We want our own uncrewed compound helicopter for coastguards and offshore operators. It lifts off on a rotor, then slows that rotor and flies on a wing. They need to take a load out to a ship, look around on the way and come back, without a crew or a runway. Plan on 24 aircraft a year.

It has to carry 113 kg in a box of 500 x 400 x 300 mm, loaded from the side, and fly with or without it without moving ballast. I want 250 km with that load at 160 km/h or better, and four minutes of hover per flight. Take-off mass stays under 600 kg. Parked, it must fit a hangar bay 7.5 m wide, 6.2 m long and 2.7 m high. It lands on decks at up to 1.5 m/s and meets 2.5 g in gusts. The camera turret should turn right round and look from 15° above the horizon to straight down. Expect rain, salt spray and strong sun. One electrical failure in cruise must still leave us a controlled way down.

The propulsion supply is 400 V DC, because our test benches and ground sets are. Aim for a build cost of €220,000 per aircraft and no more than €150,000 of tooling for the whole airframe. We're a small works, so how it's made and who supplies what is up to you.

## Design

**What the brief loads it with**

The aircraft comes to 347 kg empty. With 113 kg of payload and 45 litres of fuel it takes off at about 490 kg, or 4.8 kN.

A 6 m rotor sweeps 28.3 m², so the ideal hover power is 4,807^1.5 / √(2 × 1.225 × 28.3) = 40 kW. I allow 1,020 N m at 600 rpm, which is 64 kW at the shaft. Propellers and losses bring the hover to an estimated 90 kW.

**Holding the nose straight**

A tail rotor 3.5 m behind the mast would need 1,020 / 3.5 = 290 N, and it would be dead weight in cruise, where thrust is needed anyway. Four wing propellers do both jobs. They stand 2.11 m and 2.95 m out on each side. One side pushes back in hover, so each needs 1,020 / (2 × 2.11 + 2 × 2.95) = 101 N.

Each propeller is 800 mm across, with 41 mm between neighbouring tips. A 24 N m direct-drive motor at 4,000 rpm gives it 10 kW.

**Power for two different flights**

An engine geared straight to the rotor would have to be sized for the hover, with shafts out to the propellers. Instead a 45 kW engine-generator covers cruise and two 400 V, 6 Ah batteries fill the gap. With 80 % of their 4.8 kWh used, hover lasts 3.84 / (90 − 45) h, about 5 minutes.

The rotor motor gives 220 N m through 18 and 108 teeth. Hover asks 1,020 / 6 = 170 N m of it. At the 1,300 N m peak the tooth force is 1,300 / 0.135 = 9.6 kN, on a 36 mm face of case-hardened 16MnCr5. A freewheel lets the rotor turn on if the motor stops.

Each of two buses feeds one motor winding and one symmetric pair of propellers, so losing a bus does not pull the nose round.

**Steering by tilting the mast**

A swashplate would work the blade pitch once every turn. I tilt the whole mast in a gimbal, ±10° fore and aft and ±5° sideways, and leave only collective to the blades. Motor and gearing tilt with it, so the drive needs no universal joint.

Two ball-screw actuators act about 140 mm from the pitch axis. For 400 N m each pushes 400 / (2 × 0.14) = 1.4 kN, against its 6 kN rating.

The price is clearance. A drooping blade reaches the outer propellers at 9.6°, while 6° of teeter and 5° of roll add up to 11°. The flight computers must hold the mast within 2° of upright until the blades have coned up. Software alone is not enough here, and the clearance is missed: with the mast also pitched 10° forward, and the propellers 0.25 m ahead of it, the rotor must stand higher by at least 2.95 × (sin 11° − sin 9.6°) + 0.25 × tan 10° = 0.12 m. Room for the blades' bending comes on top; that and the longer shaft's stiffness have to be worked out.

**A rotor head without laminate**

Two blades on a teetering hub need no lag hinges, and they park over the wing. Each turns in a grip on needle bearings and rises up to 7° on a coning hinge.

The pull at 600 rpm is an estimated 60 kN per blade. Six 7.98 mm bolt shanks in double shear see 60,000 / (12 × 50) = 100 MPa. The softer spar's holes bear 60,000 / (6 × 8 × 8.8) = 142 MPa; their fatigue life is still to be calculated.

Moulded carbon blades would be lighter, but need moulds and skilled lay-up. An extruded 6063 spar and edge strip with 0.6 mm skins give a constant section from two dies, and the shaped tip is routed plywood. Hub, shaft, pins and blade roots are 42CrMo4, turned and milled, with the running journals ground.

**The wing's worst section**

At 2.5 g each wing lifts 6.0 kN, centred about 1.65 m out. At the outer wing pin, 0.41 m out, that is 6.0 × 1.24 = 7.4 kN m.

The 50 x 90 x 3 tube alone would see about 390 MPa and yield. With 4 mm caps of 7075 above and below, the tube sees 191 MPa, and propeller thrust adds about 45 MPa. That is 236 MPa against a minimum yield of 240, before the wing's own weight relieves it. The caps are therefore bonded, since a weld would soften the tube here.

A smaller 40 x 55 tube continues to the tip, where the wing is only 70 mm thick.

**Load under the rotor**

The cargo floor lies between the keels, centred on the mast. One 22.5 litre fuel cell stands ahead of it and one behind, and a pump keeps them level. Neither load nor fuel then shifts the balance much. The centre of mass stays an estimated 34 to 49 mm behind the mast, which costs 3° to 5° of mast tilt in hover.

With the cargo cover off, the port keel's window leaves about 560 x 370 mm for the box. Two safety leads cross the starboard one.

**Where the tooling money goes**

The same aircraft in carbon laminate is estimated at 302 kg empty. The 600 kg limit does not require that saving, and a set of laminating moulds would strain the tooling budget.

- Frames, decks and ribs are laser-cut 6061 sheet. Slots in the two 2.5 mm keels locate the main frames for welding.
- Large skins are ASA, which stands sunlight, vacuum-formed on one-sided tools. They are 2 mm thick on the pod, and 2.6 to 2.9 mm where the draw is deep.
- Small fairings are printed in PA12 and need no tools.
- Propellers are routed from laminated cherry.
- Skins carry air loads only.

**Deck landing**

I size the legs for 2 m/s with the rotor still carrying about a third of the weight, to leave room for a heaving deck. Two bought oleo struts give 4.7 kN each over 160 mm, 1.5 kJ together. At the brief's 1.5 m/s, with no rotor lift at all, the aircraft brings 0.55 kJ of motion and 0.77 kJ of weight. A small oleo in the tail strut softens the tail wheel's touchdown.

**Control surfaces and camera**

Taking a hinge coefficient of 0.5 at 50 m/s, an aileron needs about 9 N m from its 20 N m servo, and a ruddervator 8 N m from 12. The turret hangs under the nose on two direct-drive motors. A slip ring lets it pan without end, and it tilts from 20° up to 110° down. Its yoke holds the tilt axis 0.44 m above the deck. Seen from the top of the daylight lens, the chin then ends about 22° above the horizon; with the axis at 0.52 m it would end at 13° and shade the lens at 15° up.

**Leads and hoses**

Power runs ahead of the wing spar and signals behind it. The rotor motor's leads hang in an S, whose slack takes the mast's tilt. One radiator core cools the engine, the other the rotor inverters and motor. A steel firewall and floor close off the engine.

**Building and servicing it**

The frame is welded first, then equipment, boom and tail go in. The mast is built on the bench and lowered in as a unit. Turret and harness follow, then the shells, wings, covers and rotor head. For service the rotor head and mast cover come off, and the whole drive lifts out. Side hatches, nose hood, cowl and cargo cover open most of the rest.

Blade and root, blade and tip tang, and gear case, lid and mast housing are reamed together, so each set must be replaced as a set.

**Check against the brief**

- Payload and box: met for size from the port side; 113 kg, with about 560 x 370 mm of opening. The leg bars a straight push: the box must rise through the 540 mm between keel and leg, and a lift for that is still to be designed.
- No ballast: to be tested by weighing; the estimated shift is 15 mm.
- Take-off mass: met, about 490 kg of 600.
- Hangar of 7.5 x 6.2 x 2.7 m: met as drawn. 6.70 m over the turning propellers, 5.56 m long with the rotor across, and 2.43 m high with a blade resting at its teeter stop; the longer mast makes that at least 2.55 m, to be checked once its length is set.
- Speed: to be tested. Four propellers pull 600 N at 50 m/s (180 km/h). The 2.4 m² of wing outside the pod would need a lift coefficient near 1.3 there, which is close to the stall of its symmetric section, so the rotor may have to keep a share. At 160 km/h it would need 1.7, past the stall. That share and the drag must be calculated before release, and the wing enlarged if they ask too much power.
- Range: to be tested. 250 km at 50 m/s and 45 kW takes 62 kWh, about 30 of the 45 litres at 0.35 kg/kWh.
- Hover: to be tested; about 5 minutes calculated, with little reserve.
- 2.5 g: to be proof-loaded; the margin at the outer wing pin is thin, and if the tube yields there the caps must be made thicker.
- Landing at 1.5 m/s: to be drop-tested.
- Turret view: missed in part. The drives give endless pan and 20° up to 110° down. Straight ahead at 15° up, the chin leaves the daylight camera about 7° of picture above its line of sight; a wider picture shows the chin. Aft, the belly comes down to 0.47 m and hides the horizon from that camera, which looks out at 0.48 m. The yoke's arms are 6 mm plate, 228 mm long, and how steadily they hold the picture is to be tested. Does the buyer need 15° up towards the tail as well? That would take a second camera at the tail: 1.70 m behind the turret the belly is 0.51 m above the deck, so the tilt axis would have to sit at 0.51 − 1.70 × tan 15° = 0.05 m, and the turret reaches 0.14 m below its axis.
- One electrical failure in cruise: to be tested. Half the rotor torque, one propeller pair and the backed-up 28 V controls remain. Those 660 N m cannot hold a hover, so a flared or rolling touchdown has to be worked out. The same failure in a low hover means a hard landing that can break the legs, so the deck must be kept clear of people during every hover. This stays open until the legs or the motor windings are sized for it.
- Rain, salt and sun: to be tested. The inverters and contactor units are sealed; the power board has only a cover. Bare 7075 and blackened steel still need a protective finish.
- 400 V DC: met; generator, batteries and propulsion motors all run on it.
- Build cost and tooling: not costed. One-sided forming tools, cut sheet, stock tube, printed fairings and bought drives serve it. Quotes must show whether €220,000 and €150,000 hold.
- 24 aircraft a year: not shown; the hours for printing, welding and bonding have to be added up.

**Next steps**

The model that follows does not have these changes yet, and all three hold up its release.

1. Lengthen the mast.
2. Settle the view aft; the buyer's answer decides whether a camera at the tail is added.
3. Settle the wing's area and the rotor's share in cruise.

design.py (build123d, millimetres) builds the pieces and their assembly, and ends with product, the parts list, where each made piece names the folder of its shop programs. Part 1 of 6:

FILE: design.py
"""Slowed-rotor compound drone: teetering rotor on a gimballed mast, four wing propellers, V tail and chin turret. The nose points to -y, port is +x."""

import functools
import math
from collections import defaultdict, namedtuple
from contextlib import contextmanager

from build123d import *


Turned = namedtuple("Turned", "start outer inner", defaults=[()])  # steps (diameter, end) along z, outside and inside
Drilled = namedtuple("Drilled", "at along d depth kind", defaults=["plain"])  # kind: plain, ream, ream blind, tap, tap through
PITCH = {3: 0.5, 4: 0.7, 5: 0.8, 6: 1, 8: 1.25, 10: 1.5, 12: 1}  # M12 is the fine thread of sensors and plugs
CLEAR = {3: 3.4, 4: 4.5, 5: 5.5, 6: 6.6, 8: 9, 10: 11, 16: 16.5}
UP, DOWN, FORE, AFT, PORT, STARBOARD = (0, 0, 1), (0, 0, -1), (0, -1, 0), (0, 1, 0), (1, 0, 0), (-1, 0, 0)
LEAD_IN = 0.5  # chamfer on turned ends and mouths
BOND = 0.1  # glue line under the skins
SEAM = 0.08  # a formed skin ends so far short of a bonded butt seam
SEAT_GRIP = 0.025  # a bearing's seat in aluminium is so much under its outer ring: N7
FIT = 0.2  # play of a plate in its slot
SKIN_TOLERANCE = 0.06  # to which the large fair surfaces are modelled

CREASE_Z, CREASE_RISE = 1005, 3
POD_WALL, DEEP_WALL = 2, 2.6  # the large, deep-drawn panels are the thicker
DEEP_PANELS = ("Nose hood", "Engine cowl", "Chin", "Cargo cover", "Tail pan")
PROUD = {"Engine cowl": 0.3, "Cargo cover": 0.3}  # the two deepest draws start from heavier sheet, and stand so far out
# y, half width, height over the crease, depth under it, fullness above and below, lean of the flanks
POD_ROWS = [(-1770, 20, 30, 25, 2, 2, 0), (-1766, 145, 105, 115, 2.6, 2.8, 0.05), (-1745, 268, 160, 175, 3.2, 3.6, 0.1), (-1675, 352, 235, 212, 3.6, 4, 0.12),
            (-1520, 414, 368, 248, 3.6, 4.2, 0.11), (-1300, 460, 525, 278, 3.6, 4.6, 0.1), (-1080, 486, 675, 288, 3.5, 5, 0.1), (-880, 496, 780, 272, 3.4, 6, 0.09),
            (-720, 499, 826, 252, 3.4, 7, 0.08), (-640, 500, 838, 262, 3.4, 7, 0.08), (-430, 500, 848, 505, 3.4, 6.2, 0.11), (-350, 500, 849, 522, 3.4, 6, 0.11),
            (-100, 498, 850, 522, 3.4, 6, 0.11), (230, 484, 836, 534, 3.4, 5.5, 0.11), (540, 448, 790, 530, 3.3, 5, 0.11), (800, 382, 672, 460, 2.9, 4, 0.1),
            (1040, 282, 470, 305, 2.5, 2.8, 0.06), (1250, 152, 185, 156, 2, 2, 0), (1400, 131, 129, 139, 2, 2, 0), (1560, 131, 121, 143, 2, 2, 0)]
POD_END = 1490
HOOD_SEAM, MAST_SEAM, COWL_SEAM, CONE_SEAM, SILL_SEAM, ROOF_SEAM = -1125, -280, 430, 1080, 200, 628
COVER_SEAMS, COVER_GAP = (-630, 260), 0.6
INTAKE = [(-1100, 280), (-190, 252), (10, 585), (-640, 605)]  # y, z on the flank
INTAKE_DEPTH, INTAKE_SLOPE, INTAKE_FILLET = 14, 58, 16
INTAKE_SLOTS = [((-785, 360), (-580, 550), 50), ((-280, 300), (-150, 545), 22)]  # from, to, width
ROOT_WINDOW = (-130, 130, 22, 132)  # y and z of the opening behind the root fairing
MAST_WINDOW = (42, 98, 135)  # y, half width, half length
# The cooling air comes in through the cowl with the downwash, crosses the radiator, which shuts the tail frame's window, and leaves behind it
VENT_PITCH, VENT_WIDTH = 50, 38
COWL_INLETS, COWL_OUTLETS, PAN_OUTLETS, TANK_VENTS = (480, 770, 6, 25), (930, 1030, 5, 0), (880, 1030, 7, 0), (410, 520, 2, 0)  # from, to, count, middle
EXHAUST_WINDOW = ((-215, 600), (-262, 600), 100)  # from, to, width
BELLY_DRAIN = (0, -318, 25)  # x, y, diameter: at the belly's lowest point, for rain, spray and fuel vapour
TAB = (46, 16, 4)  # anchor tabs of the covers that come off
TAB_REACH, TAB_PACKER_T = 13, 0.5
HOOD_TABS, MAST_TABS, COWL_TABS, COVER_TABS = (50, 160), (700, 800), ((50, 160, 680), (80, 220)), ((-50, -130), (-110, -290))  # heights, at the front and rear seams
HATCH_TABS = ((-1050, -700, -300, 0, 320), (-730, 60, 280))  # y, along the sill and the roof
PITOT_AT, AERIAL_Y = (-1165, 125), -510  # y, z on the port cheek; y on the roof
STOP_AT, ARMING_AT, FILLER_AT = (480, -120), (480, -220), (600, -120)  # on the starboard side
# z, half width, nose, tail. The hub fairing passes over the rim with mast and hub both at their ends
NECK_ROWS = [(1835, 118, -175, 153), (1862, 108, -165, 148), (1885, 84, -105, 128), (1930, 76, -88, 112), (1985, 73, -86, 100), (2019, 72, -86, 94)]
PRINT_WALL = 2

MAIN_Y, MAIN_T, FRAME_T, FORMER_T, DECK_T, KEEL_T = 355, 3, 2, 1.5, 2.5, 2.5
KEEL_X, POST, RIM, CORNER = 260, 28, 32, 25
DECK_Z, SHELF_Z, TURRET_SHELF_Z, FLOOR_Z, TANK_FLOOR_Z = 1150, 900, 765, 563, 675  # upper faces
DECK_HALF = 275
# Half of the fuel lies behind the cargo bay and half ahead of it, so that it does not move the centre of mass
TANK_Y, TANK_LENGTH, TANK_RISE = 473, 220, 90  # the front cell stands so much higher, over the step in the belly
PAYLOAD = 113  # kg, on the cargo floor
# y, thickness, where the keel's slot ends, and the bands between which the frame is open
FRAMES = {"Nose frame": (-1650, FORMER_T, 840, [(755, 860), (925, 1100)]),
          "Forward frame": (-950, FORMER_T, 950, [(740, 1100), (1175, 1640)]),
          "Front main frame": (-MAIN_Y - MAIN_T / 2, MAIN_T, 850, [(590, 1090), (1175, 1715)]),
          "Rear main frame": (MAIN_Y + MAIN_T / 2, MAIN_T, 850, [(590, 990), (1175, 1715)]),
          "Tail frame": (850, FORMER_T, 990, [(1175, 1500)])}
KEEL_TOP = DECK_Z - DECK_T
KEEL = [(-1665, 780), (-1470, 760), (-660, 760), (-400, 545), (560, 545), (870, 850), (870, KEEL_TOP), (-950, KEEL_TOP), (-950, SHELF_Z - DECK_T), (-1665, SHELF_Z - DECK_T)]
KEEL_WINDOWS = [(-900, -420, 815, 1095), (-326, 326, 595, 965), (372, 694, 720, 1105), (-1300, -1020, 800, 860), (-1610, -1335, 805, 865),
                (-305, -120, 1015, 1100), (130, 305, 1015, 1100), (735, 815, 900, 1105)]
KEEL_HOLES = [(-560, 735, 40), (-445, 715, 110), (430, 635, 90), (545, 635, 90), (765, 835, 60)]
# Rows of lightening holes: place, diameter, half length, count
HOLE_ROWS = {"Nose frame": [(1140, 44, 140, 5)], "Front main frame": [(535, 60, 180, 5)], "Rear main frame": [(535, 60, 180, 5)],
             "Avionics deck": [(-752, 54, 210, 7), (-582, 48, 210, 6), (-388, 36, 210, 8)], "Middle deck": [(-138, 70, 200, 5), (322, 40, 210, 8)],
             "Engine deck": [(408, 64, 95, 3), (785, 84, 115, 3)], "Turret shelf": [(-1140, 130, 168, 2)], "Tank floor": [(TANK_Y + y, 36, 228, 2) for y in (-30, 30)]}
INTAKE_NOTCHES, NOTCH_DEPTH = {"Forward frame": (1220, 1380), "Front main frame": (1230, 1600)}, 20
CARRY_T, CARRY_HALF, CARRY_Z, CARRY_CORNER = 5, 445, 1012, 12
CARRY_PLAY, WING_SHIM = 1.2, (16.2, 30, 0.5)  # the welded slot is so much wider than the spar; shims are peeled to suit it
FIREWALL = [(-430, 1152), (430, 1152), (405, 1480), (325, 1690), (230, 1730), (-230, 1730), (-325, 1690), (-405, 1480)]
FIREWALL_T, FIREWALL_PASS, FIREWALL_SCREWS = 0.4, [(-28, 1300), (28, 1300), (0, 1390), (200, 1338)], (1200, 1440, 1680)
FIRE_FLOOR_GAP, TAIL_PASS = 3, (-100, 1100)  # to the cowl, closed by a fireproof seal strip; x and z of the aerial's way through the tail frame
PASS_D, WING_WAY_X, KEEL_WAY_Z = 40, 205, 1070  # cable ways in decks, keels and firewall
TORQUE_PLATE, TORQUE_PLATE_T, TORQUE_BOLTS = [(275, 0), (275, 85), (110, 155)], 3, (50, 90, 130)  # half outline and bolts, aft from the front main frame
BRACE, POST_Y, BRACE_Z = (20, 20, 1.5), -315, 1743  # section; the post, and where the brace meets it
ANCHOR = (152, -50, 1185)  # lower eye of a cyclic actuator
LUG_T, LUG_R, LUG_GAP = 6, 14, 18  # each eye of an actuator stands between two lugs
BOOM_Z, BOOM_D, BOOM_WALL, BOOM_END = 1075, 100, 2, 3330
BOOM_FLANGE_D, BOOM_FLANGE_T, BOOM_BOLT_R = 138, 8, 60
BOOM_COLLAR, COLLAR_BOLTS = 142, 116

# Bought boxes: size, floor height, places, screw size. The batteries stand where they bring the centre of mass under the mast
BOXES = {"Battery": ((220, 440, 170), SHELF_Z, [(-120, -1400), (120, -1400)], 6),
         "Contactor unit": ((220, 140, 90), DECK_Z, [(-140, -850), (140, -850)], 5),
         "Converter": ((200, 110, 55), DECK_Z, [(-140, -670)], 5),
         "Backup battery": ((160, 100, 100), DECK_Z, [(140, -670)], 5),
         "Flight computer": ((110, 150, 55), DECK_Z, [(-190, -480), (190, -480)], 5),
         "Propeller inverter": ((100, 150, 55), DECK_Z, [(-195, -255), (-70, -255), (70, -255), (195, -255)], 5),
         "Mission computer": ((170, 150, 70), DECK_Z, [(0, 0)], 5),
         "Rotor inverter": ((190, 150, 85), DECK_Z, [(-135, 220), (135, 220)], 6),
         "Radiator": ((480, 86, 380), DECK_Z, [(0, 805)], 6),
         "Fuel cell": ((450, TANK_LENGTH, 230), TANK_FLOOR_Z, [(0, TANK_Y)], 6)}  # the rear one; each cell draws through its main frame into the cargo bay
BOX_INSET, SOCKET_D, SOCKET_H = 14, 26, 12
BATTERY_FOOT, CLINCH_HOLE = (20, 6), 8.7  # reach and thickness of the feet at its ends; hole of the nuts under them
SOCKETS = {"Battery": [(0, 170)], "Contactor unit": [(0, -40), *((x, 40) for x in (-84, -42, 0, 42, 84)), (-60, -40), (60, -40)], "Converter": [(-60, -25), (20, -25), (60, 25)], "Backup battery": [(-50, 20)],
           "Flight computer": [(0, -54), (0, 18), (0, 54), (0, -18)], "Propeller inverter": [(0, -48), (0, 0), (0, 48)], "Mission computer": [(-50, -45), (50, -45), (0, -45), (-50, 45)],
           "Rotor inverter": [(0, -50), (-60, 0), (60, 0), (0, 50)], "Radiator": [(140, 0), (40, 0), (-40, 0), (-110, 0)], "Fuel cell": [(-190, -26), (-190, 80), (-120, 26), (-190, -75)]}
HOSE_PORTS = {"Rotor inverter": [((side * 95, -40, 25), (side, 0, 0)) for side in (1, -1)], "Radiator": [((200, -43, z), FORE) for z in (150, 220)]}  # the drive's coolant loop: place and way
BOARD, BOARD_AT, BOARD_HOLES, STANDOFF_H = (220, 110, 2.4), (0, -490), (208, 98), 10
BOARD_PORTS, BOARD_INPUT_X, PLUG_H = (7, 14, 42), 100, 11  # two rows: count on each side, pitch, distance from the middle
HEAT_PAD, HEAT_PAD_X = (40, 60), 55  # under each input's diodes a pad passes their heat to the deck
BOARD_COVER, COVER_COLLAR, COVER_WAYS = (228, 118, 24, 2), (1.5, 3), (7.5, 10.5)  # width, length, height over the board, wall; wall and height of a collar; bores over ports and inputs
ENGINE_AT, ENGINE_FEET, EXHAUST_BEND, EXHAUST_REACH = (0, 590), (240, 240), (-215, -26, 610), 70
ENGINE_MOUNT, TURRET_MOUNT = (40, 30, 8), (25, 20, 6)  # diameter, height, thread

# Wing, in its own frame: x along the span, y aft from the spar
WING_Z, DIHEDRAL, WING_WALL = 1055, 3, 1.6
WING_ROWS = [(510, -260, 320, 122), (2925, -90, 320, 70)]  # span, nose, tail, thickness
INNER_SPAR, OUTER_SPAR = (50, 90, 3, 60, 1320), (40, 55, 2.5, 1020, 2979)  # width, height, wall, from, to
# Caps are bonded above and below each spar: thickness, then span and width. With 490 kg on the wing and full cruise thrust the tubes yield past 3 g, and the caps hold past 5 g
INNER_CAP, OUTER_CAP = (4, [(170, 20), (360, 50), (700, 50), (1180, 14)]), (6, [(1020, 40), (1400, 40), (2300, 14)])
PACKER, REAR_WEB_T = (43.7, 8), 1.5  # width and thickness of the packers that fill the splice
SPLICE_BOLTS, WING_PINS, WING_PIN_D = (1060, 1280), (110, 410), 16
SPAR_BUSH, SPAR_BUSH_HOLE = Turned(-25, [(21.9, 25)], [(16.03, 25)]), 22
SPLICE_BUSH, SPLICE_BUSH_HOLE = Turned(-21.8, [(13.9, 21.8)], [(8.1, 21.8)]), 14  # the bushes keep the bolts from crushing the tubes
LEG_BUSH, LEG_BUSH_HOLE = Turned(-25, [(15.9, 25)], [(10.1, 25)]), 16
RIBS = {"Root rib": (530, 2), "Leg rib": (960, 2), "Servo rib": (1478, 4), "Middle rib": (1900, 2), "Outer rib": (2330, 2), "Hinge rib": (2762, 4)}  # span, thickness
POWER_WAY, SIGNAL_WAY, WAY_D = -58, 70, 30
AILERON, HINGE_Y, AILERON_NOSE = (1480, 2760), 225, 36
HINGE_D, HINGE_GAP, CROSS_PIN_AT, SURFACE_WALL = 10, 3, 18, 1.4
EXTRUDED_BORE, REAMED_LENGTH, BORE_WALL = 9.8, 36, 1.5
HINGE_PIN = Turned(-30, [(9.96, 12)])
AILERON_SERVO, SERVO_EARS = (34, 130), (-25, 25)
LEG_WINDOW = (796, 868, -69, 64)  # in the lower skin, under the cuff
SERVO_WINDOW, SERVO_TABS = (1270, 1470, 160, 264), ((1300, 1440), (1300, 1390))  # in the lower skin, with its cover's tabs ahead and behind
# span, nose, tail, rise of the nose, thickness
FAIRING_ROWS = [(440, -330, 326, 30, 196), (505, -329, 326, 28, 180), (560, -310, 326, 18, 160), (600, -268, 315, 2, 130), (625, -235, 270, 0, 104)]
FAIRING_SEAM, FAIRING_WALL, FAIRING_RELIEF = -2, 2, (-100, 0.3)  # from this y to the seam the front half is flat inside, and so far clear of the wing's thickest line
EDGE_LAND = 1  # root fairings and nacelle tops end on the skin in an edge of this height, which a bead of their glue fairs in
FRONT_EDGE, REAR_EDGE, NACELLE_EDGE = (0.04, 0.26), (0.22, 0.485), 40  # where that edge is trimmed: turns from the fairing's nose, and degrees to each side of the nacelle's crown

# Propeller units; y as on the aircraft
NACELLES = {"inner": (2113, -20), "outer": (2954, 0)}  # span and height in the wing's frame
PROP_Y, PROP_HUB_T, PROP_BOLT_R, PROP_PILOT, PROP_BORE = -252, 70, 37.5, 25, 25.3
PROP_POSE = {"port inner": 45, "port outer": 30, "starboard inner": 41, "starboard outer": 23}
PROP_ROWS = [(0, -62, 62, 0, 86, 0, 4), (52, -58, 68, 6, 88, 0, 4), (88, -36, 78, 60, 28, 0.4, 2), (145, -13, 82, 64, 20, 0.5, 2), (240, 3, 89, 62, 14, 0.5, 2),
             (325, 2, 70, 38, 11, 0.5, 2), (376, -9, 42, 24, 8, 0.4, 2), (400, -12, 10, 10, 5, 0.2, 2)]
PROP_MOTOR_D, PROP_MOTOR_L, MOTOR_FLANGE_D, MOTOR_BOLT_R = 130, 58, 156, 71
MOTOR_PLATE_T, MOUNT_TUBE, PRESSURE_PLATE, MOTOR_LEAD_D = 6, (50, 3), (98, 6), 25
MOTOR_AIR_X, NACELLE_VENTS = 46, ((-40, -20, 20, 40), -135, -95, 10)  # the motor's air comes in beside the blades and leaves by these slots: x, from, to, width
SPINNER_ROWS = [(82, -39), (82, 8), (74, 55), (48, 99), (12, 107)]  # radius, ahead of the hub's middle
SPINNER_SLOT, SPINNER_BOSS = (-84, 62, 38), (24, 8, 9)  # from, to and height of the blade's slot; diameter, floor and bore of the boss
NACELLE_ROWS = {"inner": [(82.5, -210), (84, -170), (84, -120), (74, -50), (52, 30), (20, 100)],
                "outer": [(82.5, -210), (84, -170), (84, -110), (83, 0), (72, 160), (50, 310), (28, 405), (8, 420)]}  # radius, y
NACELLE_SEAM = 100

# Legs
LEG_X, AXLE_Y, LEG_RAKE = 840, -200, 14
MAIN_WHEEL, TAIL_WHEEL = (250, 70, 16, 76), (100, 30, 8, 35)  # diameter, width, axle, hub length
# Each leg is an oleo strut, drawn as it stands on deck. A sink of 2 m/s at 490 kg takes its stroke of 160 with 4.7 kN. Sizes along the leg from the axle
SHOCK, SHOCK_LUG, SHOCK_FOOT, SHOCK_STROKE = (50, 200, 690), (28, 38, 875), (70, 60, 6), (-120, 40)  # diameter, from, to; thickness, width, top; the piston's flange
CROWN_TOP, FOOT_BOLTS, LEG_BOLTS, BRAKE_BOLT, BRAKE_LEAD = 148, (54, 44), (730, 850), 28, 50
SADDLE, SADDLE_BOLTS, LEG_PLAY = (160, 80, 4), 110, 0.6  # the straps that are bolted to the spar's webs: length, height, thickness
CHEEK_T, FORK_T, CROWN_T, FORK_WIDTH = 6, 6, 8, 70
CHEEK = [(-64, 816), (4, 799), (58, 1020), (44, 1138), (-42, 1138), (-42, 1045), (-26, 965)]  # y, z
LEG_WALL, LEG_FORMERS, LEG_WAY = 1.6, (620, 760), 70  # the brake's lead runs so far behind the strut
AXLE_WINDOW = 36  # for the spanner that changes a wheel
# z, nose, chord, thickness
LEG_ROWS = [(65, -385, 430, 164), (150, -372, 490, 152), (260, -315, 400, 124), (380, -218, 232, 80), (500, -180, 220, 78), (620, -150, 220, 78), (740, -120, 220, 78),
            (860, -90, 220, 78), (960, -65, 220, 78)]
CUFF_ROWS = [(960, -65, 220, 78), (1000, -58, 224, 80), (1030, -82, 270, 112), (1085, -125, 335, 180)]

# Boom and tail
BOOM_ROWS = [(125, 1460), (125, 1640), (119, 1980), (106, 2400), (90, 2900), (80, 3350), (76, 3620), (58, 3790), (12, 3790)]  # radius, y
BOOM_SEAM, BOOM_TABS = 3465, (45, 135, 225, 315)  # of the cap over the tail servos
WHIP_Y, WHIP_H, WHIP_LEAD = 2220, 220, (-7, 6)  # the radio's aerial on top of the boom; turn from the top and diameter of its lead's hole
BOOM_SKIN, BOOM_FORMERS, BULKHEAD_T = 1.5, {"Front boom former": 1530, "Rear boom former": 2650}, 4
FIN_ROWS, FIN_FORMERS = [(75, 3440, 3690, 54), (1060, 2885, 3625, 78)], {"Lower fin former": 250, "Upper fin former": 700}  # z, nose, tail, thickness
TAIL_AXLE_Y, STRUT_RAKE, TAIL_STRUT, STRUT_SPAN = 3540, 16, (35, 4), (162, 1000)
# A small oleo is pinned into the strut and into the fork's stem, drawn as it stands on deck. Sizes along the strut from the axle
FORK_STEM, TAIL_STROKE, OLEO_PINS = (62, 138), (-45, 15), (120, 277)
OLEO_D, OLEO_SPAN, OLEO_COLLAR, OLEO_ROD, OLEO_HEAD = 26.7, (100, 290), 4, 16, (21, 240, 248)  # the head is the piston's diameter, underside and top
GUSSET, GUSSET_T = [(3150, 1022), (3285, 860), (3322, 860), (3325, 1022)], 3  # y, z
TAIL_DIHEDRAL, TAIL_WALL = 12, 1.5
TAIL_ROWS = [(60, 3080, 3600, 58), (1130, 3315, 3600, 30)]  # span, nose, tail, thickness
TAIL_CAP_ROWS = [(1130, 3315, 3600, 30), (1170, 3324, 3600, 28), (1200, 3370, 3595, 20), (1212, 3470, 3580, 8)]
TAIL_SOCKET, TAIL_SPAR = (30, 30, 2.4, 5, 70), (25, 25, 2, 8, 1000)
TAIL_BRACE = (880, 5, 14)  # from, thickness, height of its tenon: it carries the tip rib where the spar is too thick
TAIL_RIBS = {"Tail root rib": (130, 2), "Tail middle rib": (650, 2), "Tail tip rib": (1128.5, 3)}
RUDDER, RUDDER_Y, RUDDER_NOSE = (85, 1127), 3500, 20
TAIL_SERVO, SERVO_PLATE_X, SERVO_PLATE_T, TAIL_SERVO_BOLTS = (56, 38), 52, 3, 32

# Mast and rotor drive, about the middle of the gimbal
GIMBAL_Z, MAST_PITCH, MAST_ROLL = 1820, 10, 5
MODULE, PINION_TEETH, WHEEL_TEETH, BACKLASH = 2.5, 18, 108, 0.12
PINION_Y = MODULE * (PINION_TEETH + WHEEL_TEETH) / 2
SHAFT = Turned(-160, [(40, -151), (45, -136), (42.6, -133), (49.9, -96), (45.4, -84), (50.02, 65), (60, 77), (50, 337)], [(25.2, 337)])  # the hob runs out in the groove over the spline
SHAFT_THREAD, SHAFT_FLATS, SHAFT_SLOT = (45, 1.5), (44, 260), (16.2, 217, 275)
SPLINE, SPLINE_PLAY, WHEEL_BORE = (1, 48), 0.03, 46.1  # module and teeth; play on each flank; over the tips of the wheel's teeth
HOUSING = Turned(-78, [(89.96, -72), (150, -60), (110, 30), (96, 75)], [(80 - SEAT_GRIP, -42), (66, 45), (80 - SEAT_GRIP, 75)])
HOUSING_FLATS, HOUSING_BOLT_R, NIPPLE_Z = (104, -25), 64, -33  # the taper bearings run in grease between two seals
HOUSING_DOWEL = (10, 24)  # diameter, length: two of them pass the rotor's torque from the lid to the housing
SPACER = Turned(-98, [(60, -62)], [(50.1, -62)])
CONE_SPACER = Turned(-42, [(57, 45)], [(50.1, 45)])  # ground to the length that sets the bearings, so that the nut is pulled up on a solid stack
WHEEL_Z, WHEEL_WEB, WHEEL_HUB_D, WHEEL_RIM_D, WHEEL_HOLE_D = (-134, -98), 6, 76, 248, 54
FREEWHEEL = (25, 80, 40, -210)  # bore, outside, width, underside
PINION = Turned(-208, [(25.01, -140), (32, -136), (MODULE * (PINION_TEETH + 2), -96), (32, -92), (25.01, -75), (15, -42)])
KEYS = {"Freewheel key": (8, 7, 32, 4, 25, -188), "Brake key": (5, 5, 16, 3, 15, -54)}  # width, height, length, depth, shaft, z
CASE_Z, CASE_R, CASE_WALL, CASE_FLOOR = (-168, -92), (153, 76), 10, 6
CASE_BOSSES = [(0, 92, -152), (PINION_Y, 80, -140)]  # y, diameter, top
CASE_BORES = [(0, 62, -159.5), (0, 42, -168), (PINION_Y, 62 - SEAT_GRIP, -157), (PINION_Y, 44, -158), (PINION_Y, 40, -165.5), (PINION_Y, 28, -168)]  # y, diameter, floor
LID_T, LID_RIM, LID_PADS = 20, 8, (76, 52)
LID_BORES = [(0, 90, -72), (PINION_Y, 62 - SEAT_GRIP, -75), (PINION_Y, 44, -72)]  # y, diameter, ceiling
CASE_EAR, EYE = (-135, -103, -80, -136), (152, -120, -152)  # an ear's tip, the root of its fork and its back (y), and its top; upper eye of a cyclic actuator
PICKUPS, CHIP_PLUG, FILLER_PLUG = [(-46, -82), (46, -82)], (-70, -80), (0, -115)
MOTOR, MOTOR_BOLT_CIRCLE, BRAKE_BOLT_R, COLLECTIVE_BOLT_R = (228, 92), 96, 42, 38
MOTOR_SEAT = (212, 8)  # the case's flange. It lies on the motor's water jacket, which cools the oil too
MOTOR_PIN, DIAMOND_LAND = (8, 16), 2.2  # diameter and length of the dowel and the diamond pin that locate the motor; width of that pin's two lands
RING_INNER, RING_WALL, RING_H = (62, 53.6), 20, 40
BEAM_T, BEAM_X = 20, 93.6
BEAM = [(-MAIN_Y, -68), (-190, -38), (190, -38), (MAIN_Y, -68), (MAIN_Y, -14), (50, 22), (-50, 22), (-MAIN_Y, -14)]  # y, z
BEAM_BOLTS, BEAM_WINDOW = (-54, -28), ((70, -9), (185, -16), 22)
GIMBAL_PIN, GIMBAL_PIN_BOLT_R = Turned(-36, [(19.96, 0), (44, 4)]), 16
COLLECTIVE_ROD = Turned(-230, [(10, -219), (7.7, -215.5), (12, -200.1), (16, -165), (25, 228)])
SWIVEL_CUP = Turned(-248, [(42, -195)], [(10, -233), (26, -216), (32, -200), (33.7, -198.5), (32, -195)])

# Rotor head, about the blades' axis
ROTOR_Z, UNDERSLING, TEETER, COLLECTIVE = 2110, 28, 6, (-2, 14)  # underslung, so that the coned rotor's centre of mass lies near the teeter pin
# Spindles, grips and roots are sized for stiffness: the blades' first mode in their plane lies at about 1.3 times the rotor's speed
HUB = Turned(-168, [(30, -122), (45, -50), (136, 50), (45, 122), (30, 168)])
HUB_HALF, HUB_Z, HUB_POSTS, HUB_THREAD = 46, (-23, 26), (82, 44), (30, 1.5, 143)
HUB_TOWER, TEETER_BEARING, TEETER_WASHER = (24, 50), (25, 32, 20), (25.2, 42, 1.5)  # half width and top of the cheeks round the pin; bore, outside, width
TEETER_PLAY = 0.3  # along the pin, between the two thrust washers and the hub's cheeks
HUB_POCKET = (30.5, (SHAFT_FLATS[0] + TEETER_PLAY) / 2 + TEETER_WASHER[2], 6)
TEETER_PIN = Turned(-52, [(34, -46.2), (25, 46.2), (12, 69)])
CONING_PIN = Turned(-41, [(33, -35.2), (24.96, 35.2), (12, 58)])
PIN_THREAD, PIN_WASHER = (12, 1.75, 3.3), (13, 30, 6)  # diameter, pitch, run-out
GRIP_BEARING, GRIP_BEARINGS, GRIP_WASHER = (45, 52, 20), (53, 101), (45.2, 62, 2)  # bore, outside, width; where each starts
NEEDLE_PLAY = 0.04  # of a needle bearing on its journal: F8 on h5
GRIP = Turned(52.1, [(76, 131), (92, 172)], [(GRIP_BEARING[1] - SEAT_GRIP, 123), (33, 131), (52.2, 139), (68, 172)])  # its mouth takes the socket for the spindle nut
GRIP_FLAT, GRIP_BOLT_R = 35, 40
CONING_X, CONING, CONING_BORE = 218, 7, 25
BLADE_EYE, EYE_FLATS = Turned(169, [(67.85, 172), (92, 182), (56, 240), (30, 244)]), (44, 190)  # across the flats, and where they start
BLADE_ROOT, FORK, SHANK_T, TANG = Turned(194, [(86, 257), (64, 330), (51, 472)]), (70, 48, 47.2), 18, (15, 51)  # the fork's width, height and slot; the tang's thickness and width
HORN_R, HORN_T, HORN_BOLTS, LINK_L = 85, 15, (91, 107), 54
HORN = [(58, GRIP_FLAT), (120, GRIP_FLAT), (120, 47), (82, 47), (82, 66), (40, 93), (7.5, 93), (7.5, 77), (32, 77), (58, 58)]
CROSS_BAR, CLEVIS = (16, 93), (9.1, 72)  # section and half length; slot width and its root
BLADE, BLADE_CHORD, BLADE_T, TRAILING_EDGE = (330, 2520), (50, -150), 24, 2
SPAR_BACK, SPAR_LIP, BLADE_SKIN, EDGE_STRIP = (-28, 11.9), (16, 1.8), 0.6, (-130, -146)  # y and z where the skins start; length and thickness of the lips under them
ROOT_BOLTS, TIP_PINS, TIP_BOLTS = (346, 368, 390, 412, 434, 456), (2430, 2460, 2490), (2555, 2610)
ROOT_BOLT, ROOT_WASHER = (7.98, 38), (8.4, 16, 1.6)  # plain shank and whole length; bore, outside, thickness
TIP_TANG, TIP_INLAY_T = (2410, 2640), 2.5
NOSE_WEIGHT = (10, 39)  # diameter, ahead of the axis: with the tip weights it brings the blade's centre of mass to 26 % of the chord
TIP_WEIGHT, TIP_WEIGHTS = (25, 14), [(2735, 75), (2770, 85), (2805, 75)]  # diameter, length; places. They are shortened until the two blades balance
TIP_ROWS = [(2520, 50, 24), (2590, 52, 23), (2700, 140, 19), (2810, 165, 17), (2910, 50, 12), (3000, -120, 5)]  # radius, leading edge, thickness
LENS_ROWS = [(55, 68.2), (110, 66), (190, 53), (250, 29), (280, 12), (280, 0)]  # radius, height
LENS_WALL, LENS_OPENING, LENS_NOTCH, LENS_CLEATS = 2.2, (50, 106), (88, 222), (215, 20)  # half axes; width and root; radius and diameter
BLADE_CUFF = (284, 46, -70, 52)  # radius, nose, tail, thickness

# Turret, about the point where its axes cross
TURRET_AT, TURRET_R, BALL_R, BALL_HALF, BALL_WALL = (0, -1140, 440), 140, 138, 95, 3  # so low that the chin clears the daylight camera's view at 15 degrees up
BALL_FACE, BALL_SEAM, TILT, GLASS_T = -92, -45, (-20, 110), 3
WINDOWS = {"Daylight": (-41, 42, 68), "Laser": (41, 42, 68), "Thermal": (0, -48, 98)}  # x, z, diameter
PAN_PLATE_Z, PAN_PLATE_T, YOKE_T, YOKE_X, YOKE_HALF, YOKE_R, BROW_Z = 228, 4, 6, 101, 60, 52, 116
COVER_BOLTS = [(-45, 100), (45, 100)]  # y, z
BENCH, BENCH_Y, BENCH_SCREWS = (164, 184, 3), 50, [(-68, -25), (68, -25), (0, 80)]
TRUNNION = Turned(0, [(50, 5), (28, 6), (25.01, 14)], [(16, 14)])
TILT_BOLT_R, TILT_MOTOR_BOLT_R, PAN_BOLT_R, PAN_MOUNTS = 19, 42, 32, 130


def steps(a, b, count):
    return [a + (b - a) * k / count for k in range(count + 1)]


def circle_of(radius, count, start=0):
    return [(radius * math.cos(math.radians(start + 360 * k / count)), radius * math.sin(math.radians(start + 360 * k / count))) for k in range(count)]


def corners_of(width, length, x=0, y=0):
    return [(x + i * width / 2, y + j * length / 2) for i in (-1, 1) for j in (-1, 1)]


def stand(origin, z=UP, x=None):
    return Location(Plane(origin=origin, z_dir=z, x_dir=x))


def point_in(place, *point):
    return (place * Pos(*point)).position


def way_in(place, *way):
    return point_in(place, *way) - place.position


def slab(x0=-4000, x1=4000, y0=-4000, y1=4000, z0=-4000, z1=4000):
    return Solid.make_box(x1 - x0, y1 - y0, z1 - z0, Plane((x0, y0, z0)))


def trimmed(gap=SEAM, **limits):
    return slab(**{key: value + (gap if key[1] == "0" else -gap) for key, value in limits.items()})


def rod(origin, way, d, length):
    return Solid.make_cylinder(d / 2, length, Plane(origin=origin, z_dir=way))


def lead_in(mouth, way, d):
    return Solid.make_cone(d / 2 + 2 * LEAD_IN, d / 2 - LEAD_IN, 3 * LEAD_IN, Plane(origin=Vector(mouth) - Vector(way) * LEAD_IN, z_dir=way))


def solve(function, low, high):
    """Where the function changes its sign between low and high."""
    rising = function(high) > 0
    for _ in range(32):
        middle = (low + high) / 2
        low, high = (low, middle) if (function(middle) > 0) == rising else (middle, high)
    return low


def blend(rows, u):
    """The row at u, from 0 to 1, of the fair curve that starts and ends on the outer rows and is led by the others."""
    rows = [[2 * a - b for a, b in zip(rows[0], rows[1])], *rows, [2 * a - b for a, b in zip(rows[-1], rows[-2])]]
    k = min(max(int(u * (len(rows) - 3)), 0), len(rows) - 4)
    t = u * (len(rows) - 3) - k
    shares = ((1 - t) ** 3, 3 * t ** 3 - 6 * t * t + 4, -3 * t ** 3 + 3 * t * t + 3 * t + 1, t ** 3)
    return [sum(s * v for s, v in zip(shares, column)) / 6 for column in zip(*rows[k:k + 4])]


def oval(angle, n):
    """A point of the unit superellipse: n is 2 for an ellipse, 3 for a full oval, 6 for a rounded square."""
    c, s = math.cos(angle), math.sin(angle)
    r = (abs(c) ** n + abs(s) ** n) ** (-1 / n)
    return r * c, r * s


def foil(v):
    """Height of the NACA four-digit section, as a share of its thickness, at v * v of the chord."""
    return 5 * (0.2969 * v - 0.126 * v ** 2 - 0.3516 * v ** 4 + 0.2843 * v ** 6 - 0.1015 * v ** 8)


def drop(v, taper=0.5, n=2):
    """A teardrop section with a round tail, v turns from its nose: share of the chord, and height as a share of the thickness."""
    c, s = oval(2 * math.pi * v, n)
    return (1 - c) / 2, s * (1 + taper * c) / (2 + 0.8 * taper ** 2)


def aerofoil(rows, whole=True):
    """A straight-tapered surface between two rows (span, nose, tail, thickness). v runs from -1 at the tail over the top to 0 at the nose, and on underneath."""
    def point(u, v):
        span, nose, tail, thickness = (a + (b - a) * u for a, b in zip(*rows))
        aft = v * v if whole or v < 0 else -v * v / 10  # a half flares below its parting plane, so that it leaves the tool
        return Vector(span, nose + (tail - nose) * aft, thickness * foil(abs(v)) * (1 if v < 0 else -1))
    return point


def inward(point, u, v, wall, e=1e-4):
    return point(u, v) - (point(u, v + e) - point(u, v - e)).cross(point(u + e, v) - point(u - e, v)).normalized() * wall


def hull(point, us, vs, axis, wall=0.0, closed=True):
    """A smooth solid through the sections point(u, v), which follow each other along axis. With wall: the room inside a skin of that even thickness."""
    rings, axis, marks = [[inward(point, u, v, wall) for v in vs] for u in us], Vector(axis), steps(0, 1, len(vs) - 1)
    for k in (0, -1):
        level = sum(p.dot(axis) for p in rings[k]) / len(vs)
        rings[k] = [p + axis * (level - p.dot(axis)) for p in rings[k]]
    if closed:
        return Solid.make_loft([Wire([Edge.make_spline(r[:-1], periodic=True, parameters=marks)]) for r in rings])
    return Solid.make_loft([Wire([Edge.make_spline(r, parameters=marks), Edge.make_line(r[-1], r[0])]) for r in rings])


def half_aerofoil(rows, wall=0.0, beyond=80):
    extra = beyond / (rows[1][0] - rows[0][0])
    return hull(aerofoil(rows, whole=False), (-extra, 1 + extra), steps(-1.2, 0.4, 32), PORT, wall, closed=False)


def inside_edge(point, vs, wall, axis, at, thickness):
    """Points round the largest flat plate that can stand across a skin, square to the axis."""
    axis = Vector(axis)
    def nearest(v):
        us = [solve(lambda u: inward(point, u, v, wall).dot(axis) - face, -0.05, 1.05) for face in (at - thickness / 2, at + thickness / 2)]
        a, b = (p - axis * p.dot(axis) for p in (inward(point, u, v, wall) for u in us))
        return a if (b - a).dot(point(us[0], v) - inward(point, us[0], v, 1)) > 0 else b
    return [nearest(v) for v in vs]


def meridian(rows, u, wall=0.0, e=1e-4):
    """Radius and height of a round body at u, or of the room inside its wall."""
    (r, z), (r0, z0), (r1, z1) = blend(rows, u), blend(rows, u - e), blend(rows, u + e)
    inside = math.copysign(wall, rows[-1][1] - rows[0][1]) / math.hypot(r1 - r0, z1 - z0)
    return r - (z1 - z0) * inside, z + (r1 - r0) * inside


def spun(rows, wall=0.0, first=0.0, last=1.0):
    """A round body about z through rows (radius, z). Its seam lies away from the planes that part it."""
    points = [Vector(r, 0, z) for r, z in (meridian(rows, u, wall) for u in steps(first, last, 4 * len(rows)))]
    rest = Wire.make_polygon([points[-1], (0, 0, points[-1].Z), (0, 0, points[0].Z), points[0]], close=False)
    return Solid.revolve(Face(Wire([Edge.make_spline(points, parameters=steps(0, 1, len(points) - 1)), *rest.edges()])).rotate(Axis.Z, 200), 360, Axis.Z)


def lofted(rows, wall=0.0, first=0.0, last=1.0):
    """The same, through rings, for the large skins that are formed."""
    def point(u, v):
        r, z = meridian(rows, u, wall)
        return Vector(r * math.sin(2 * math.pi * v), r * math.cos(2 * math.pi * v), z)
    return hull(point, steps(first, last, 4 * len(rows)), steps(0.25, 1.25, 24), UP)


def fair(part):
    for corner in part.vertices():
        corner.wrapped.TShape().UpdateTolerance(SKIN_TOLERANCE)
    return part


def shell_of(outside, room, *cuts, within=None):
    """A skin: the outer body, inside a box if it is one panel of several, less the room and the openings."""
    with BuildPart() as skin:
        add(outside)
        if within:
            add(within, mode=Mode.INTERSECT)
        for cut in (room, *cuts):
            add(cut, mode=Mode.SUBTRACT)
    return fair(skin.part)


def drilled(part, holes):
    with BuildPart() as piece:
        add(part)
        drill(holes)
    return fair(piece.part)


def mirrored(part, plane=Plane.YZ):
    with BuildPart() as other:
        add(part.mirror(plane))
    return other.part


def outline_of(start, profile, outside=True):
    """Corners (radius, z) of a stepped profile, with lead-in chamfers on its free edges."""
    sign, points, z = 1 if outside else -1, [], start
    sizes = [None, *(d for d, _ in profile), None]
    for (d, end), before, after in zip(profile, sizes, sizes[2:]):
        low, high = (LEAD_IN * (other is None or sign * (d - other) >= 3) for other in (before, after))
        points += [(d / 2 - sign * low, z), (d / 2, z + low)][not low:] + [(d / 2, end - high), (d / 2 - sign * high, end)][not high:]
        z = end
    return points


def half_section(shape):
    end = shape.outer[-1][1]
    inner = outline_of(shape.start, shape.inner, False) if shape.inner else [(0, shape.start), (0, end)]
    return Face(Wire.make_polygon([(r, 0, z) for r, z in outline_of(shape.start, shape.outer) + inner[::-1]]))


def drill(holes):
    """Takes the holes out of the part that is being built."""
    for hole in holes:
        at, along = Vector(hole.at), Vector(hole.along).normalized()
        add(rod(at - along * 2, along, hole.d, hole.depth + 2), mode=Mode.SUBTRACT)
        if hole.kind.startswith("ream"):
            add(lead_in(at, along, hole.d), mode=Mode.SUBTRACT)
        if hole.kind == "tap":
            add(rod(at, along, round(hole.d - PITCH[hole.d], 1), hole.depth + 3 * PITCH[hole.d]), mode=Mode.SUBTRACT)


def plate(sketch, thickness, holes=()):
    with BuildPart() as part:
        extrude(sketch, amount=thickness / 2, both=True)
        drill(holes)
    return part.part


def through(points, d, thickness, kind="plain"):
    return [Drilled((x, y, thickness / 2), DOWN, d, thickness + 1, kind) for x, y in points]


def rounded(points, radius):
    face = Face(Wire.make_polygon(points))
    face = face if face.normal_at().Z > 0 else Face(Wire.make_polygon(points[::-1]))
    return face.fillet_2d(radius, face.vertices()) if radius else face


def window(x0, x1, y0, y1, radius=CORNER):
    return rounded([(x0, y0), (x1, y0), (x1, y1), (x0, y1)], radius)


def slot(start, end, width):
    a, b = Vector(*start), Vector(*end)
    side, tip = (b - a).normalized().cross(Vector(UP)) * (width / 2), (b - a).normalized() * (width / 2)
    return Face(Wire([Edge.make_line(a + side, b + side), Edge.make_three_point_arc(b + side, b + tip, b - side), Edge.make_line(b - side, a - side), Edge.make_three_point_arc(a - side, a - tip, a + side)]))


def disc(x, y, d):
    return Face(Wire.make_circle(d / 2, Plane((x, y, 0))))


def prism(face, plane, length=2000):
    return Solid.extrude(plane * face, plane.z_dir * length)


def tube(width, height, wall, start, end, holes=()):
    """Box tube along x."""
    with BuildPart() as part:
        with BuildSketch(Plane.YZ.offset(start)):
            Rectangle(width, height)
            Rectangle(width - 2 * wall, height - 2 * wall, mode=Mode.SUBTRACT)
        extrude(amount=end - start)
        drill(holes)
    return part.part


def mitred(section, length, start, end):
    """Box tube from x = 0, its ends cut at these angles."""
    reach = section[0]
    ends = [(x + y * math.tan(math.radians(angle)), y) for x, angle, ys in ((0, start, (reach, -reach)), (length, end, (-reach, reach))) for y in ys]
    with BuildPart() as part:
        add(tube(*section, -reach, length + reach))
        extrude(rounded(ends, 0), amount=reach, both=True, mode=Mode.INTERSECT)
    return part.part


def round_tube(d, wall, start, end, holes=()):
    with BuildPart() as part:
        with BuildSketch(Plane.XY.offset(start)):
            Circle(d / 2)
            Circle(d / 2 - wall, mode=Mode.SUBTRACT)
        extrude(amount=end - start)
        drill(holes)
    return part.part


def turned(shape, holes=(), cuts=(), axis=Axis.Z):
    with BuildPart() as part:
        revolve(half_section(shape).rotate(Axis.Y, 90 * axis.direction.X), axis)
        for cut in cuts:
            add(cut, mode=Mode.SUBTRACT)
        drill(holes)
    return part.part


def pierced(outline, *openings):
    with BuildSketch() as sketch:
        add(outline)
        for opening in openings:
            add(opening, mode=Mode.SUBTRACT)
    return sketch.sketch


def belt(a, b):
    """The outline round two circles (x, y, diameter)."""
    p, q = Vector(a[:2]), Vector(b[:2])
    way, lean = (q - p).normalized(), math.degrees(math.acos((a[2] - b[2]) / 2 / (q - p).length))
    left, right = way.rotate(Axis.Z, lean), way.rotate(Axis.Z, -lean)
    r, s = a[2] / 2, b[2] / 2
    return Face(Wire([Edge.make_three_point_arc(p + left * r, p - way * r, p + right * r), Edge.make_line(p + right * r, q + right * s),
                      Edge.make_three_point_arc(q + right * s, q + way * s, q + left * s), Edge.make_line(q + left * s, p + left * r)]))


POD = Pos(0, 0, CREASE_Z) * Rot(CREASE_RISE, 0, 0)
WING = Pos(0, 0, WING_Z) * Rot(0, -DIHEDRAL, 0)
TAIL = Pos(0, 0, BOOM_Z) * Rot(0, -TAIL_DIHEDRAL, 0)
LEG = Pos(LEG_X, AXLE_Y, MAIN_WHEEL[0] / 2) * Rot(-LEG_RAKE, 0, 0)
STRUT = Pos(0, TAIL_AXLE_Y, TAIL_WHEEL[0] / 2) * Rot(STRUT_RAKE, 0, 0)
LENGTHWISE, CROSSWISE, ALONG_Y = Location(Plane.YZ), Location(Plane.XZ), Rot(-90, 0, 0)


# Pod shells, in the pod's frame: z = 0 is the crease

def pod_surface(side):
    """The pod above (side 1) or below (side -1) its crease; v runs from one flank over to the other."""
    def point(u, v):
        y, half, high, deep, above, below, lean = blend(POD_ROWS, u)
        x, z = oval(math.pi * v, above if side > 0 else below)
        return Vector(-side * half * x * (1 - lean * z), y, side * z * (high if side > 0 else deep))
    return point


@functools.cache
def pod_body(side, wall=0.0):
    return hull(pod_surface(side), steps(0, 1, 42), steps(-0.05, 1.05, 26), AFT, wall, closed=False)


def on_pod(y, z=None, side=1):
    """A place on the skin, its z pointing outward and its x aft: on a flank at height z, or else on the roof's middle line."""
    point = pod_surface(1 if z is None or z > 0 else -1)
    u = solve(lambda u: point(u, 0.5).Y - y, 0, 1)
    v = 0.5 if z is None else solve(lambda v: point(u, v).Z - z, 0.5, (1 + side * math.copysign(1, z)) / 2)
    return stand(point(u, v), point(u, v) - inward(point, u, v, 1), point(u + 1e-4, v) - point(u - 1e-4, v))


def skin_holes(places, d):
    return [Drilled(tuple(point_in(p, 0, 0, 0.5)), tuple(way_in(p, 0, 0, -1)), d, DEEP_WALL + 2.5) for p in places]


def cover_screws(cover):
    """Each stands beside a seam, with its x pointing across it."""
    return [on_pod(y, z, side) * Rot(0, 0, turn) * Pos(-TAB_REACH, 0, 0) for y, z, side, turn in COVER_FIXINGS[cover]]


def vents(y0, y1, count, middle):
    reach = (count - 1) * VENT_PITCH / 2
    return [slot((x, y0), (x, y1), VENT_WIDTH) for x in steps(middle - reach, middle + reach, count - 1)]


COVER_FIXINGS = {"Nose hood": [(HOOD_SEAM, None, 1, 0), *((HOOD_SEAM, z, side, 0) for side in (1, -1) for z in HOOD_TABS)],
                 **{name: [(y, seam, side, turn * side) for seam, turn, tabs in zip((SILL_SEAM, ROOF_SEAM), (-90, 90), HATCH_TABS) for y in tabs] for name, side in (("Port hatch", 1), ("Starboard hatch", -1))},
                 "Mast cover": [(MAST_SEAM, None, 1, 180), *((MAST_SEAM, z, side, 180) for side in (1, -1) for z in MAST_TABS)],
                 "Engine cowl": [(seam, z, side, turn) for side in (1, -1) for seam, turn, tabs in zip((COWL_SEAM, CONE_SEAM), (180, 0), COWL_TABS) for z in tabs],
                 "Cargo cover": [(seam, z, side, turn) for side in (1, -1) for seam, turn, tabs in zip(COVER_SEAMS, (180, 0), COVER_TABS) for z in tabs]}
FITTINGS = {"Pitot probe": on_pod(*PITOT_AT), "Satellite aerial": on_pod(AERIAL_Y), "Stop switch": on_pod(*STOP_AT, -1), "Arming plug": on_pod(*ARMING_AT, -1),
            "Fuel coupling": on_pod(*FILLER_AT, -1)}
FITTING_D, PAN_FITTINGS = 16, ("Stop switch", "Arming plug", "Fuel coupling")
TURRET_HOLE = point_in(POD.inverse(), TURRET_AT[0], TURRET_AT[1], TURRET_AT[2] + PAN_PLATE_Z)  # the yoke's top lies in the skin
# name: side of the crease, limits, routed openings, drilled holes
PANELS = {"Nose hood": (1, dict(y1=HOOD_SEAM, z0=0), [], skin_holes(cover_screws("Nose hood"), CLEAR[5]) + skin_holes([FITTINGS["Pitot probe"]], CLEAR[FITTING_D])),
          "Roof": (1, dict(y0=HOOD_SEAM, y1=MAST_SEAM, z0=ROOF_SEAM), [], skin_holes([FITTINGS["Satellite aerial"]], CLEAR[FITTING_D])),
          "Mast cover": (1, dict(y0=MAST_SEAM, y1=COWL_SEAM, z0=ROOF_SEAM), [Face(Wire.make_ellipse(*MAST_WINDOW[1:], Plane((0, MAST_WINDOW[0], 0))))], skin_holes(cover_screws("Mast cover"), CLEAR[5])),
          "Engine cowl": (1, dict(y0=COWL_SEAM, y1=CONE_SEAM, z0=0), [slot(*EXHAUST_WINDOW), *vents(*COWL_INLETS), *vents(*COWL_OUTLETS)], skin_holes(cover_screws("Engine cowl"), CLEAR[5])),
          "Upper tail cone": (1, dict(y0=CONE_SEAM, y1=POD_END, z0=0), [], []),
          "Chin": (-1, dict(y1=COVER_SEAMS[0], z1=0), [disc(0, TURRET_HOLE.Y, 2 * TURRET_R + 10)], []),
          "Cargo cover": (-1, dict(y0=COVER_SEAMS[0], y1=COVER_SEAMS[1], z1=0), [disc(*BELLY_DRAIN)], skin_holes(cover_screws("Cargo cover"), CLEAR[5])),
          "Tail pan": (-1, dict(y0=COVER_SEAMS[1], y1=CONE_SEAM, z1=0), [*vents(*TANK_VENTS), *vents(*PAN_OUTLETS)], skin_holes([FITTINGS[name] for name in PAN_FITTINGS], CLEAR[FITTING_D])),
          "Lower tail cone": (-1, dict(y0=CONE_SEAM, y1=POD_END, z1=0), [], [])}
SILL, SILL_OPENINGS = dict(y0=HOOD_SEAM, y1=COWL_SEAM, z0=0, z1=SILL_SEAM), [window(*ROOT_WINDOW)]
HATCH, HATCH_OPENINGS = dict(y0=HOOD_SEAM, y1=COWL_SEAM, z0=SILL_SEAM, z1=ROOF_SEAM), [slot(*s) for s in INTAKE_SLOTS]


def wall_of(name):
    return DEEP_WALL if name in DEEP_PANELS else POD_WALL


def panel(name):
    side, limits, openings, holes = PANELS[name]
    with BuildPart() as skin:
        add(pod_body(side, -PROUD[name]) if name in PROUD else pod_body(side))
        add(trimmed(COVER_GAP if name in COVER_FIXINGS else SEAM, **limits), mode=Mode.INTERSECT)
        add(pod_body(side, wall_of(name)), mode=Mode.SUBTRACT)
        for opening in openings:
            add(prism(opening, Plane.XY.offset(-1000)), mode=Mode.SUBTRACT)
        drill(holes)
    return fair(skin.part)


def make_nose_hood():
    return panel("Nose hood")


def make_roof():
    return panel("Roof")


def make_mast_cover():
    """It comes off with the mast fairing, and the whole drive lifts out."""
    return panel("Mast cover")


def make_engine_cowl():
    return panel("Engine cowl")


def make_upper_tail_cone():
    return panel("Upper tail cone")


def make_lower_tail_cone():
    return panel("Lower tail cone")


def make_chin():
    return panel("Chin")

def make_cargo_cover():
    return panel("Cargo cover")


def make_tail_pan():
    return panel("Tail pan")


@functools.cache
def flank_body(wall=0.0):
    """The pod's upper body with the intake sunk into its port flank; each wall of the intake leans by INTAKE_SLOPE."""
    rim = [on_pod(y, z).position for y, z in INTAKE]
    middle = sum(rim, Vector()) / len(rim)
    plane = Plane(origin=middle, x_dir=AFT, z_dir=(rim[2] - rim[0]).cross(rim[3] - rim[1]))
    edge = Wire.make_polygon([Vector(p.X, p.Y) for p in map(plane.to_local_coords, rim)])
    lean = math.radians(INTAKE_SLOPE)
    levels = [plane.offset(h) * edge.offset_2d(h * math.tan(lean) + wall / math.cos(lean), Kind.INTERSECTION) for h in (-45, 45)]
    body = pod_body(1, wall).cut(Solid.make_loft(levels, ruled=True).cut(pod_body(1, wall + INTAKE_DEPTH))).solid()
    body = body.fillet(INTAKE_FILLET + wall, body.faces().sort_by_distance(middle)[0].edges())
    return body.fillet(INTAKE_FILLET - wall, body.faces().sort_by(SortBy.AREA)[-1].inner_wires()[0].edges())


@functools.cache
def make_port_hatch():
    hatch = shell_of(flank_body(), flank_body(POD_WALL), *(prism(o, Plane.YZ) for o in HATCH_OPENINGS), within=trimmed(COVER_GAP, x0=0, **HATCH))
    return drilled(hatch, skin_holes(cover_screws("Port hatch"), CLEAR[5]))


def make_starboard_hatch():
    return fair(mirrored(make_port_hatch()))


@functools.cache
def make_port_sill():
    return shell_of(pod_body(1), pod_body(1, POD_WALL), *(prism(o, Plane.YZ) for o in SILL_OPENINGS), within=trimmed(x0=0, **SILL))


def make_starboard_sill():
    return fair(mirrored(make_port_sill()))


TAB_HOLES = through([(0, 0)], 5, TAB[2], "tap through")


def make_anchor_tab():
    return plate(window(-TAB[0] / 2 + TAB_REACH, TAB[0] / 2 + TAB_REACH, -TAB[1] / 2, TAB[1] / 2, 3), TAB[2], TAB_HOLES)


def make_tab_packer():
    return plate(window(TAB_REACH + 4, TAB[0] / 2 + TAB_REACH, -TAB[1] / 2, TAB[1] / 2, 3), TAB_PACKER_T)


def neck_body(wall=0.0):
    def point(u, v):
        z, half, nose, tail = blend(NECK_ROWS, u)
        return Vector(half * math.cos(2 * math.pi * v + 1), (nose + tail) / 2 + (tail - nose) / 2 * math.sin(2 * math.pi * v + 1), z)
    return hull(point, steps(-0.04, 1.04, 12) if wall else steps(0, 1, 12), steps(0, 1, 20), UP, wall)


@functools.cache
def make_port_mast_fairing():  # in halves, to fit the printer
    return shell_of(neck_body(), neck_body(PRINT_WALL), POD * pod_body(1, -BOND), within=slab(x0=0))


def make_starboard_mast_fairing():
    return fair(mirrored(make_port_mast_fairing()))


# Airframe

FRAME_GAP = 1.7 * BOND


def frame_edge(y, thickness):
    """The port half of a frame's edge, from keel line to roof: (x, z) where the skin is nearest on either face."""
    def spot(side, v, face):
        wall = POD_WALL if side > 0 and HOOD_SEAM < y < COWL_SEAM else DEEP_WALL
        point, inset = pod_surface(side), wall + FRAME_GAP + COVER_GAP * (side < 0 and COVER_SEAMS[0] < y < COVER_SEAMS[1])
        return point_in(POD, *inward(point, solve(lambda u: point_in(POD, *inward(point, u, v, inset)).Y - face, 0.05, 0.99), v, inset))
    def nearest(side, v):
        return min((spot(side, v, y + way * thickness / 2) for way in (-1, 1)), key=lambda p: math.hypot(p.X, p.Z - CREASE_Z))
    return [[(p.X, p.Z) for p in (nearest(side, v) for v in vs)] for side, vs in ((-1, steps(0.5, 0.004, 48)), (1, steps(0.996, 0.5, 24)))]


BOOM_BOLTS = circle_of(BOOM_BOLT_R, 8, 22.5)
FRAME_HOLES = {"Front main frame": [(side * BEAM_X, GIMBAL_Z + z, CLEAR[10]) for side in (1, -1) for z in BEAM_BOLTS],
               "Tail frame": [(0, BOOM_Z, BOOM_FLANGE_D + 2), *((x, z, CLEAR[6]) for x, z in corners_of(COLLAR_BOLTS, COLLAR_BOLTS, 0, BOOM_Z)), (*TAIL_PASS, PASS_D)]}
FRAME_HOLES["Rear main frame"] = FRAME_HOLES["Front main frame"] + [*((side * x, 1065, 105) for side in (1, -1) for x in (165, 362)), (0, BOOM_Z, BOOM_D - 20), *((x, BOOM_Z + z, CLEAR[6]) for x, z in BOOM_BOLTS)]
FIREWALL_BOLTS = [(side * KEEL_X, z) for side in (1, -1) for z in FIREWALL_SCREWS]
FRAME_THREADS = {"Rear main frame": through(FIREWALL_BOLTS, 4, MAIN_T, "tap through")}


def lightening(name):
    return [(x, place, d) for place, d, half, count in HOLE_ROWS.get(name, ()) for x in steps(-half, half, count - 1)]


def frame(name):
    y, thickness, slot_end, bands = FRAMES[name]
    lower, upper = frame_edge(y, thickness)
    edge = lower + upper
    reach = lambda z: next(a[0] + (b[0] - a[0]) * (z - a[1]) / (b[1] - a[1]) for a, b in zip(edge, edge[1:]) if a[1] <= z <= b[1])
    half = lambda z: reach(z) - RIM - (NOTCH_DEPTH if name in INTAKE_NOTCHES and z > DECK_Z else 0)
    with BuildSketch() as web:
        with BuildLine():
            Spline(*[(-x, z) for x, z in lower[:0:-1]], *lower)
            Line(lower[-1], upper[0])
            Spline(*upper, *[(-x, z) for x, z in upper[-2::-1]])
            Line((-upper[0][0], upper[0][1]), (-lower[-1][0], lower[-1][1]))
        make_face()
        for z0, z1 in bands:
            inner = [min(round(half(z)) - 10, KEEL_X - POST) for z in (z0, z1)]
            add(rounded([(-inner[0], z0), (inner[0], z0), (inner[1], z1), (-inner[1], z1)], CORNER), mode=Mode.SUBTRACT)
            wide = [(round(half(z)), z) for z in map(round, steps(z0, z1, 4)) if half(z) > KEEL_X + POST + 45]
            for side in (1, -1) if len(wide) > 1 and wide[-1][1] - wide[0][1] > 60 else ():
                corners = [(KEEL_X + POST, wide[0][1]), *(wide[::2] if len(wide) == 5 else [wide[0], wide[-1]]), (KEEL_X + POST, wide[-1][1])]
                add(rounded([(side * x, z) for x, z in corners], 18), mode=Mode.SUBTRACT)
        for side in (1, -1):
            add(window(side * KEEL_X - (KEEL_T + FIT) / 2, side * KEEL_X + (KEEL_T + FIT) / 2, 0, slot_end, 0), mode=Mode.SUBTRACT)
            if name in INTAKE_NOTCHES:
                z0, z1 = INTAKE_NOTCHES[name]
                notch = [(reach(z0) + 10, z0 - 30), *((reach(z) - NOTCH_DEPTH, z) for z in steps(z0, z1, 3)), (reach(z1) + 10, z1 + 30), (600, z1), (600, z0)]
                add(rounded([(side * round(x), round(z)) for x, z in notch], 0), mode=Mode.SUBTRACT)
        for hole in FRAME_HOLES.get(name, []) + lightening(name):
            add(disc(*hole), mode=Mode.SUBTRACT)
    return plate(web.sketch, thickness, FRAME_THREADS.get(name, ()))


def make_nose_frame():
    return frame("Nose frame")


def make_forward_frame():
    return frame("Forward frame")


def make_front_main_frame():
    return frame("Front main frame")


def make_rear_main_frame():
    return frame("Rear main frame")


def make_tail_frame():
    return frame("Tail frame")


CARRY_Y = (INNER_SPAR[0] + CARRY_PLAY + CARRY_T) / 2
WING_PIN_AT = [point_in(WING, s, 0, 0) for s in WING_PINS]
CARRY_HOLES = through([(side * p.X, p.Z) for side in (1, -1) for p in WING_PIN_AT], WING_PIN_D + 0.03, CARRY_T, "ream")


def make_keel():
    with BuildSketch() as web:
        add(rounded(KEEL, 0))
        for opening in KEEL_WINDOWS:
            add(window(*opening), mode=Mode.SUBTRACT)
        for hole in KEEL_HOLES:
            add(disc(*hole), mode=Mode.SUBTRACT)
        with Locations((POWER_WAY, KEEL_WAY_Z), (SIGNAL_WAY, KEEL_WAY_Z)):
            Circle(PASS_D / 2, mode=Mode.SUBTRACT)
        for y, thickness, slot_end, _ in FRAMES.values():
            add(window(y - (thickness + FIT) / 2, y + (thickness + FIT) / 2, slot_end, DECK_Z, 0), mode=Mode.SUBTRACT)
        add(window(-CARRY_Y - CARRY_T / 2, CARRY_Y + CARRY_T / 2, CARRY_Z - CARRY_T, DECK_Z, 0), mode=Mode.SUBTRACT)
    return plate(web.sketch, KEEL_T)


def make_carry_plate():
    with BuildSketch() as web:
        add(window(-CARRY_HALF, CARRY_HALF, CARRY_Z, KEEL_TOP, CARRY_CORNER))
        with Locations([(x, (CARRY_Z + KEEL_TOP) / 2) for x in (-335, -185, 0, 185, 335)]):
            Circle(28, mode=Mode.SUBTRACT)
    return plate(web.sketch, CARRY_T, CARRY_HOLES)


def make_carry_strap():
    """It closes the carry plates from below, so that they take the propellers' thrust as a channel."""
    drains, half = [disc(x, 0, 32) for x in steps(-330, 330, 11)], CARRY_Y + CARRY_T / 2 - FIT  # it drops into the keels' slots with that play on each side
    return plate(pierced(window(CARRY_CORNER - CARRY_HALF, CARRY_HALF - CARRY_CORNER, -half, half, 3), *drains), CARRY_T)


# The rotor's torque and its pull fore and aft go from the mast beams through this plate and two braces down to the keels

BEAM_SLOPE = math.degrees(math.atan2(BEAM[1][1] - BEAM[0][1], BEAM[1][0] - BEAM[0][0]))
UNDER_BEAMS = Pos(0, BEAM[0][0], GIMBAL_Z + BEAM[0][1]) * Rot(BEAM_SLOPE, 0, 0)
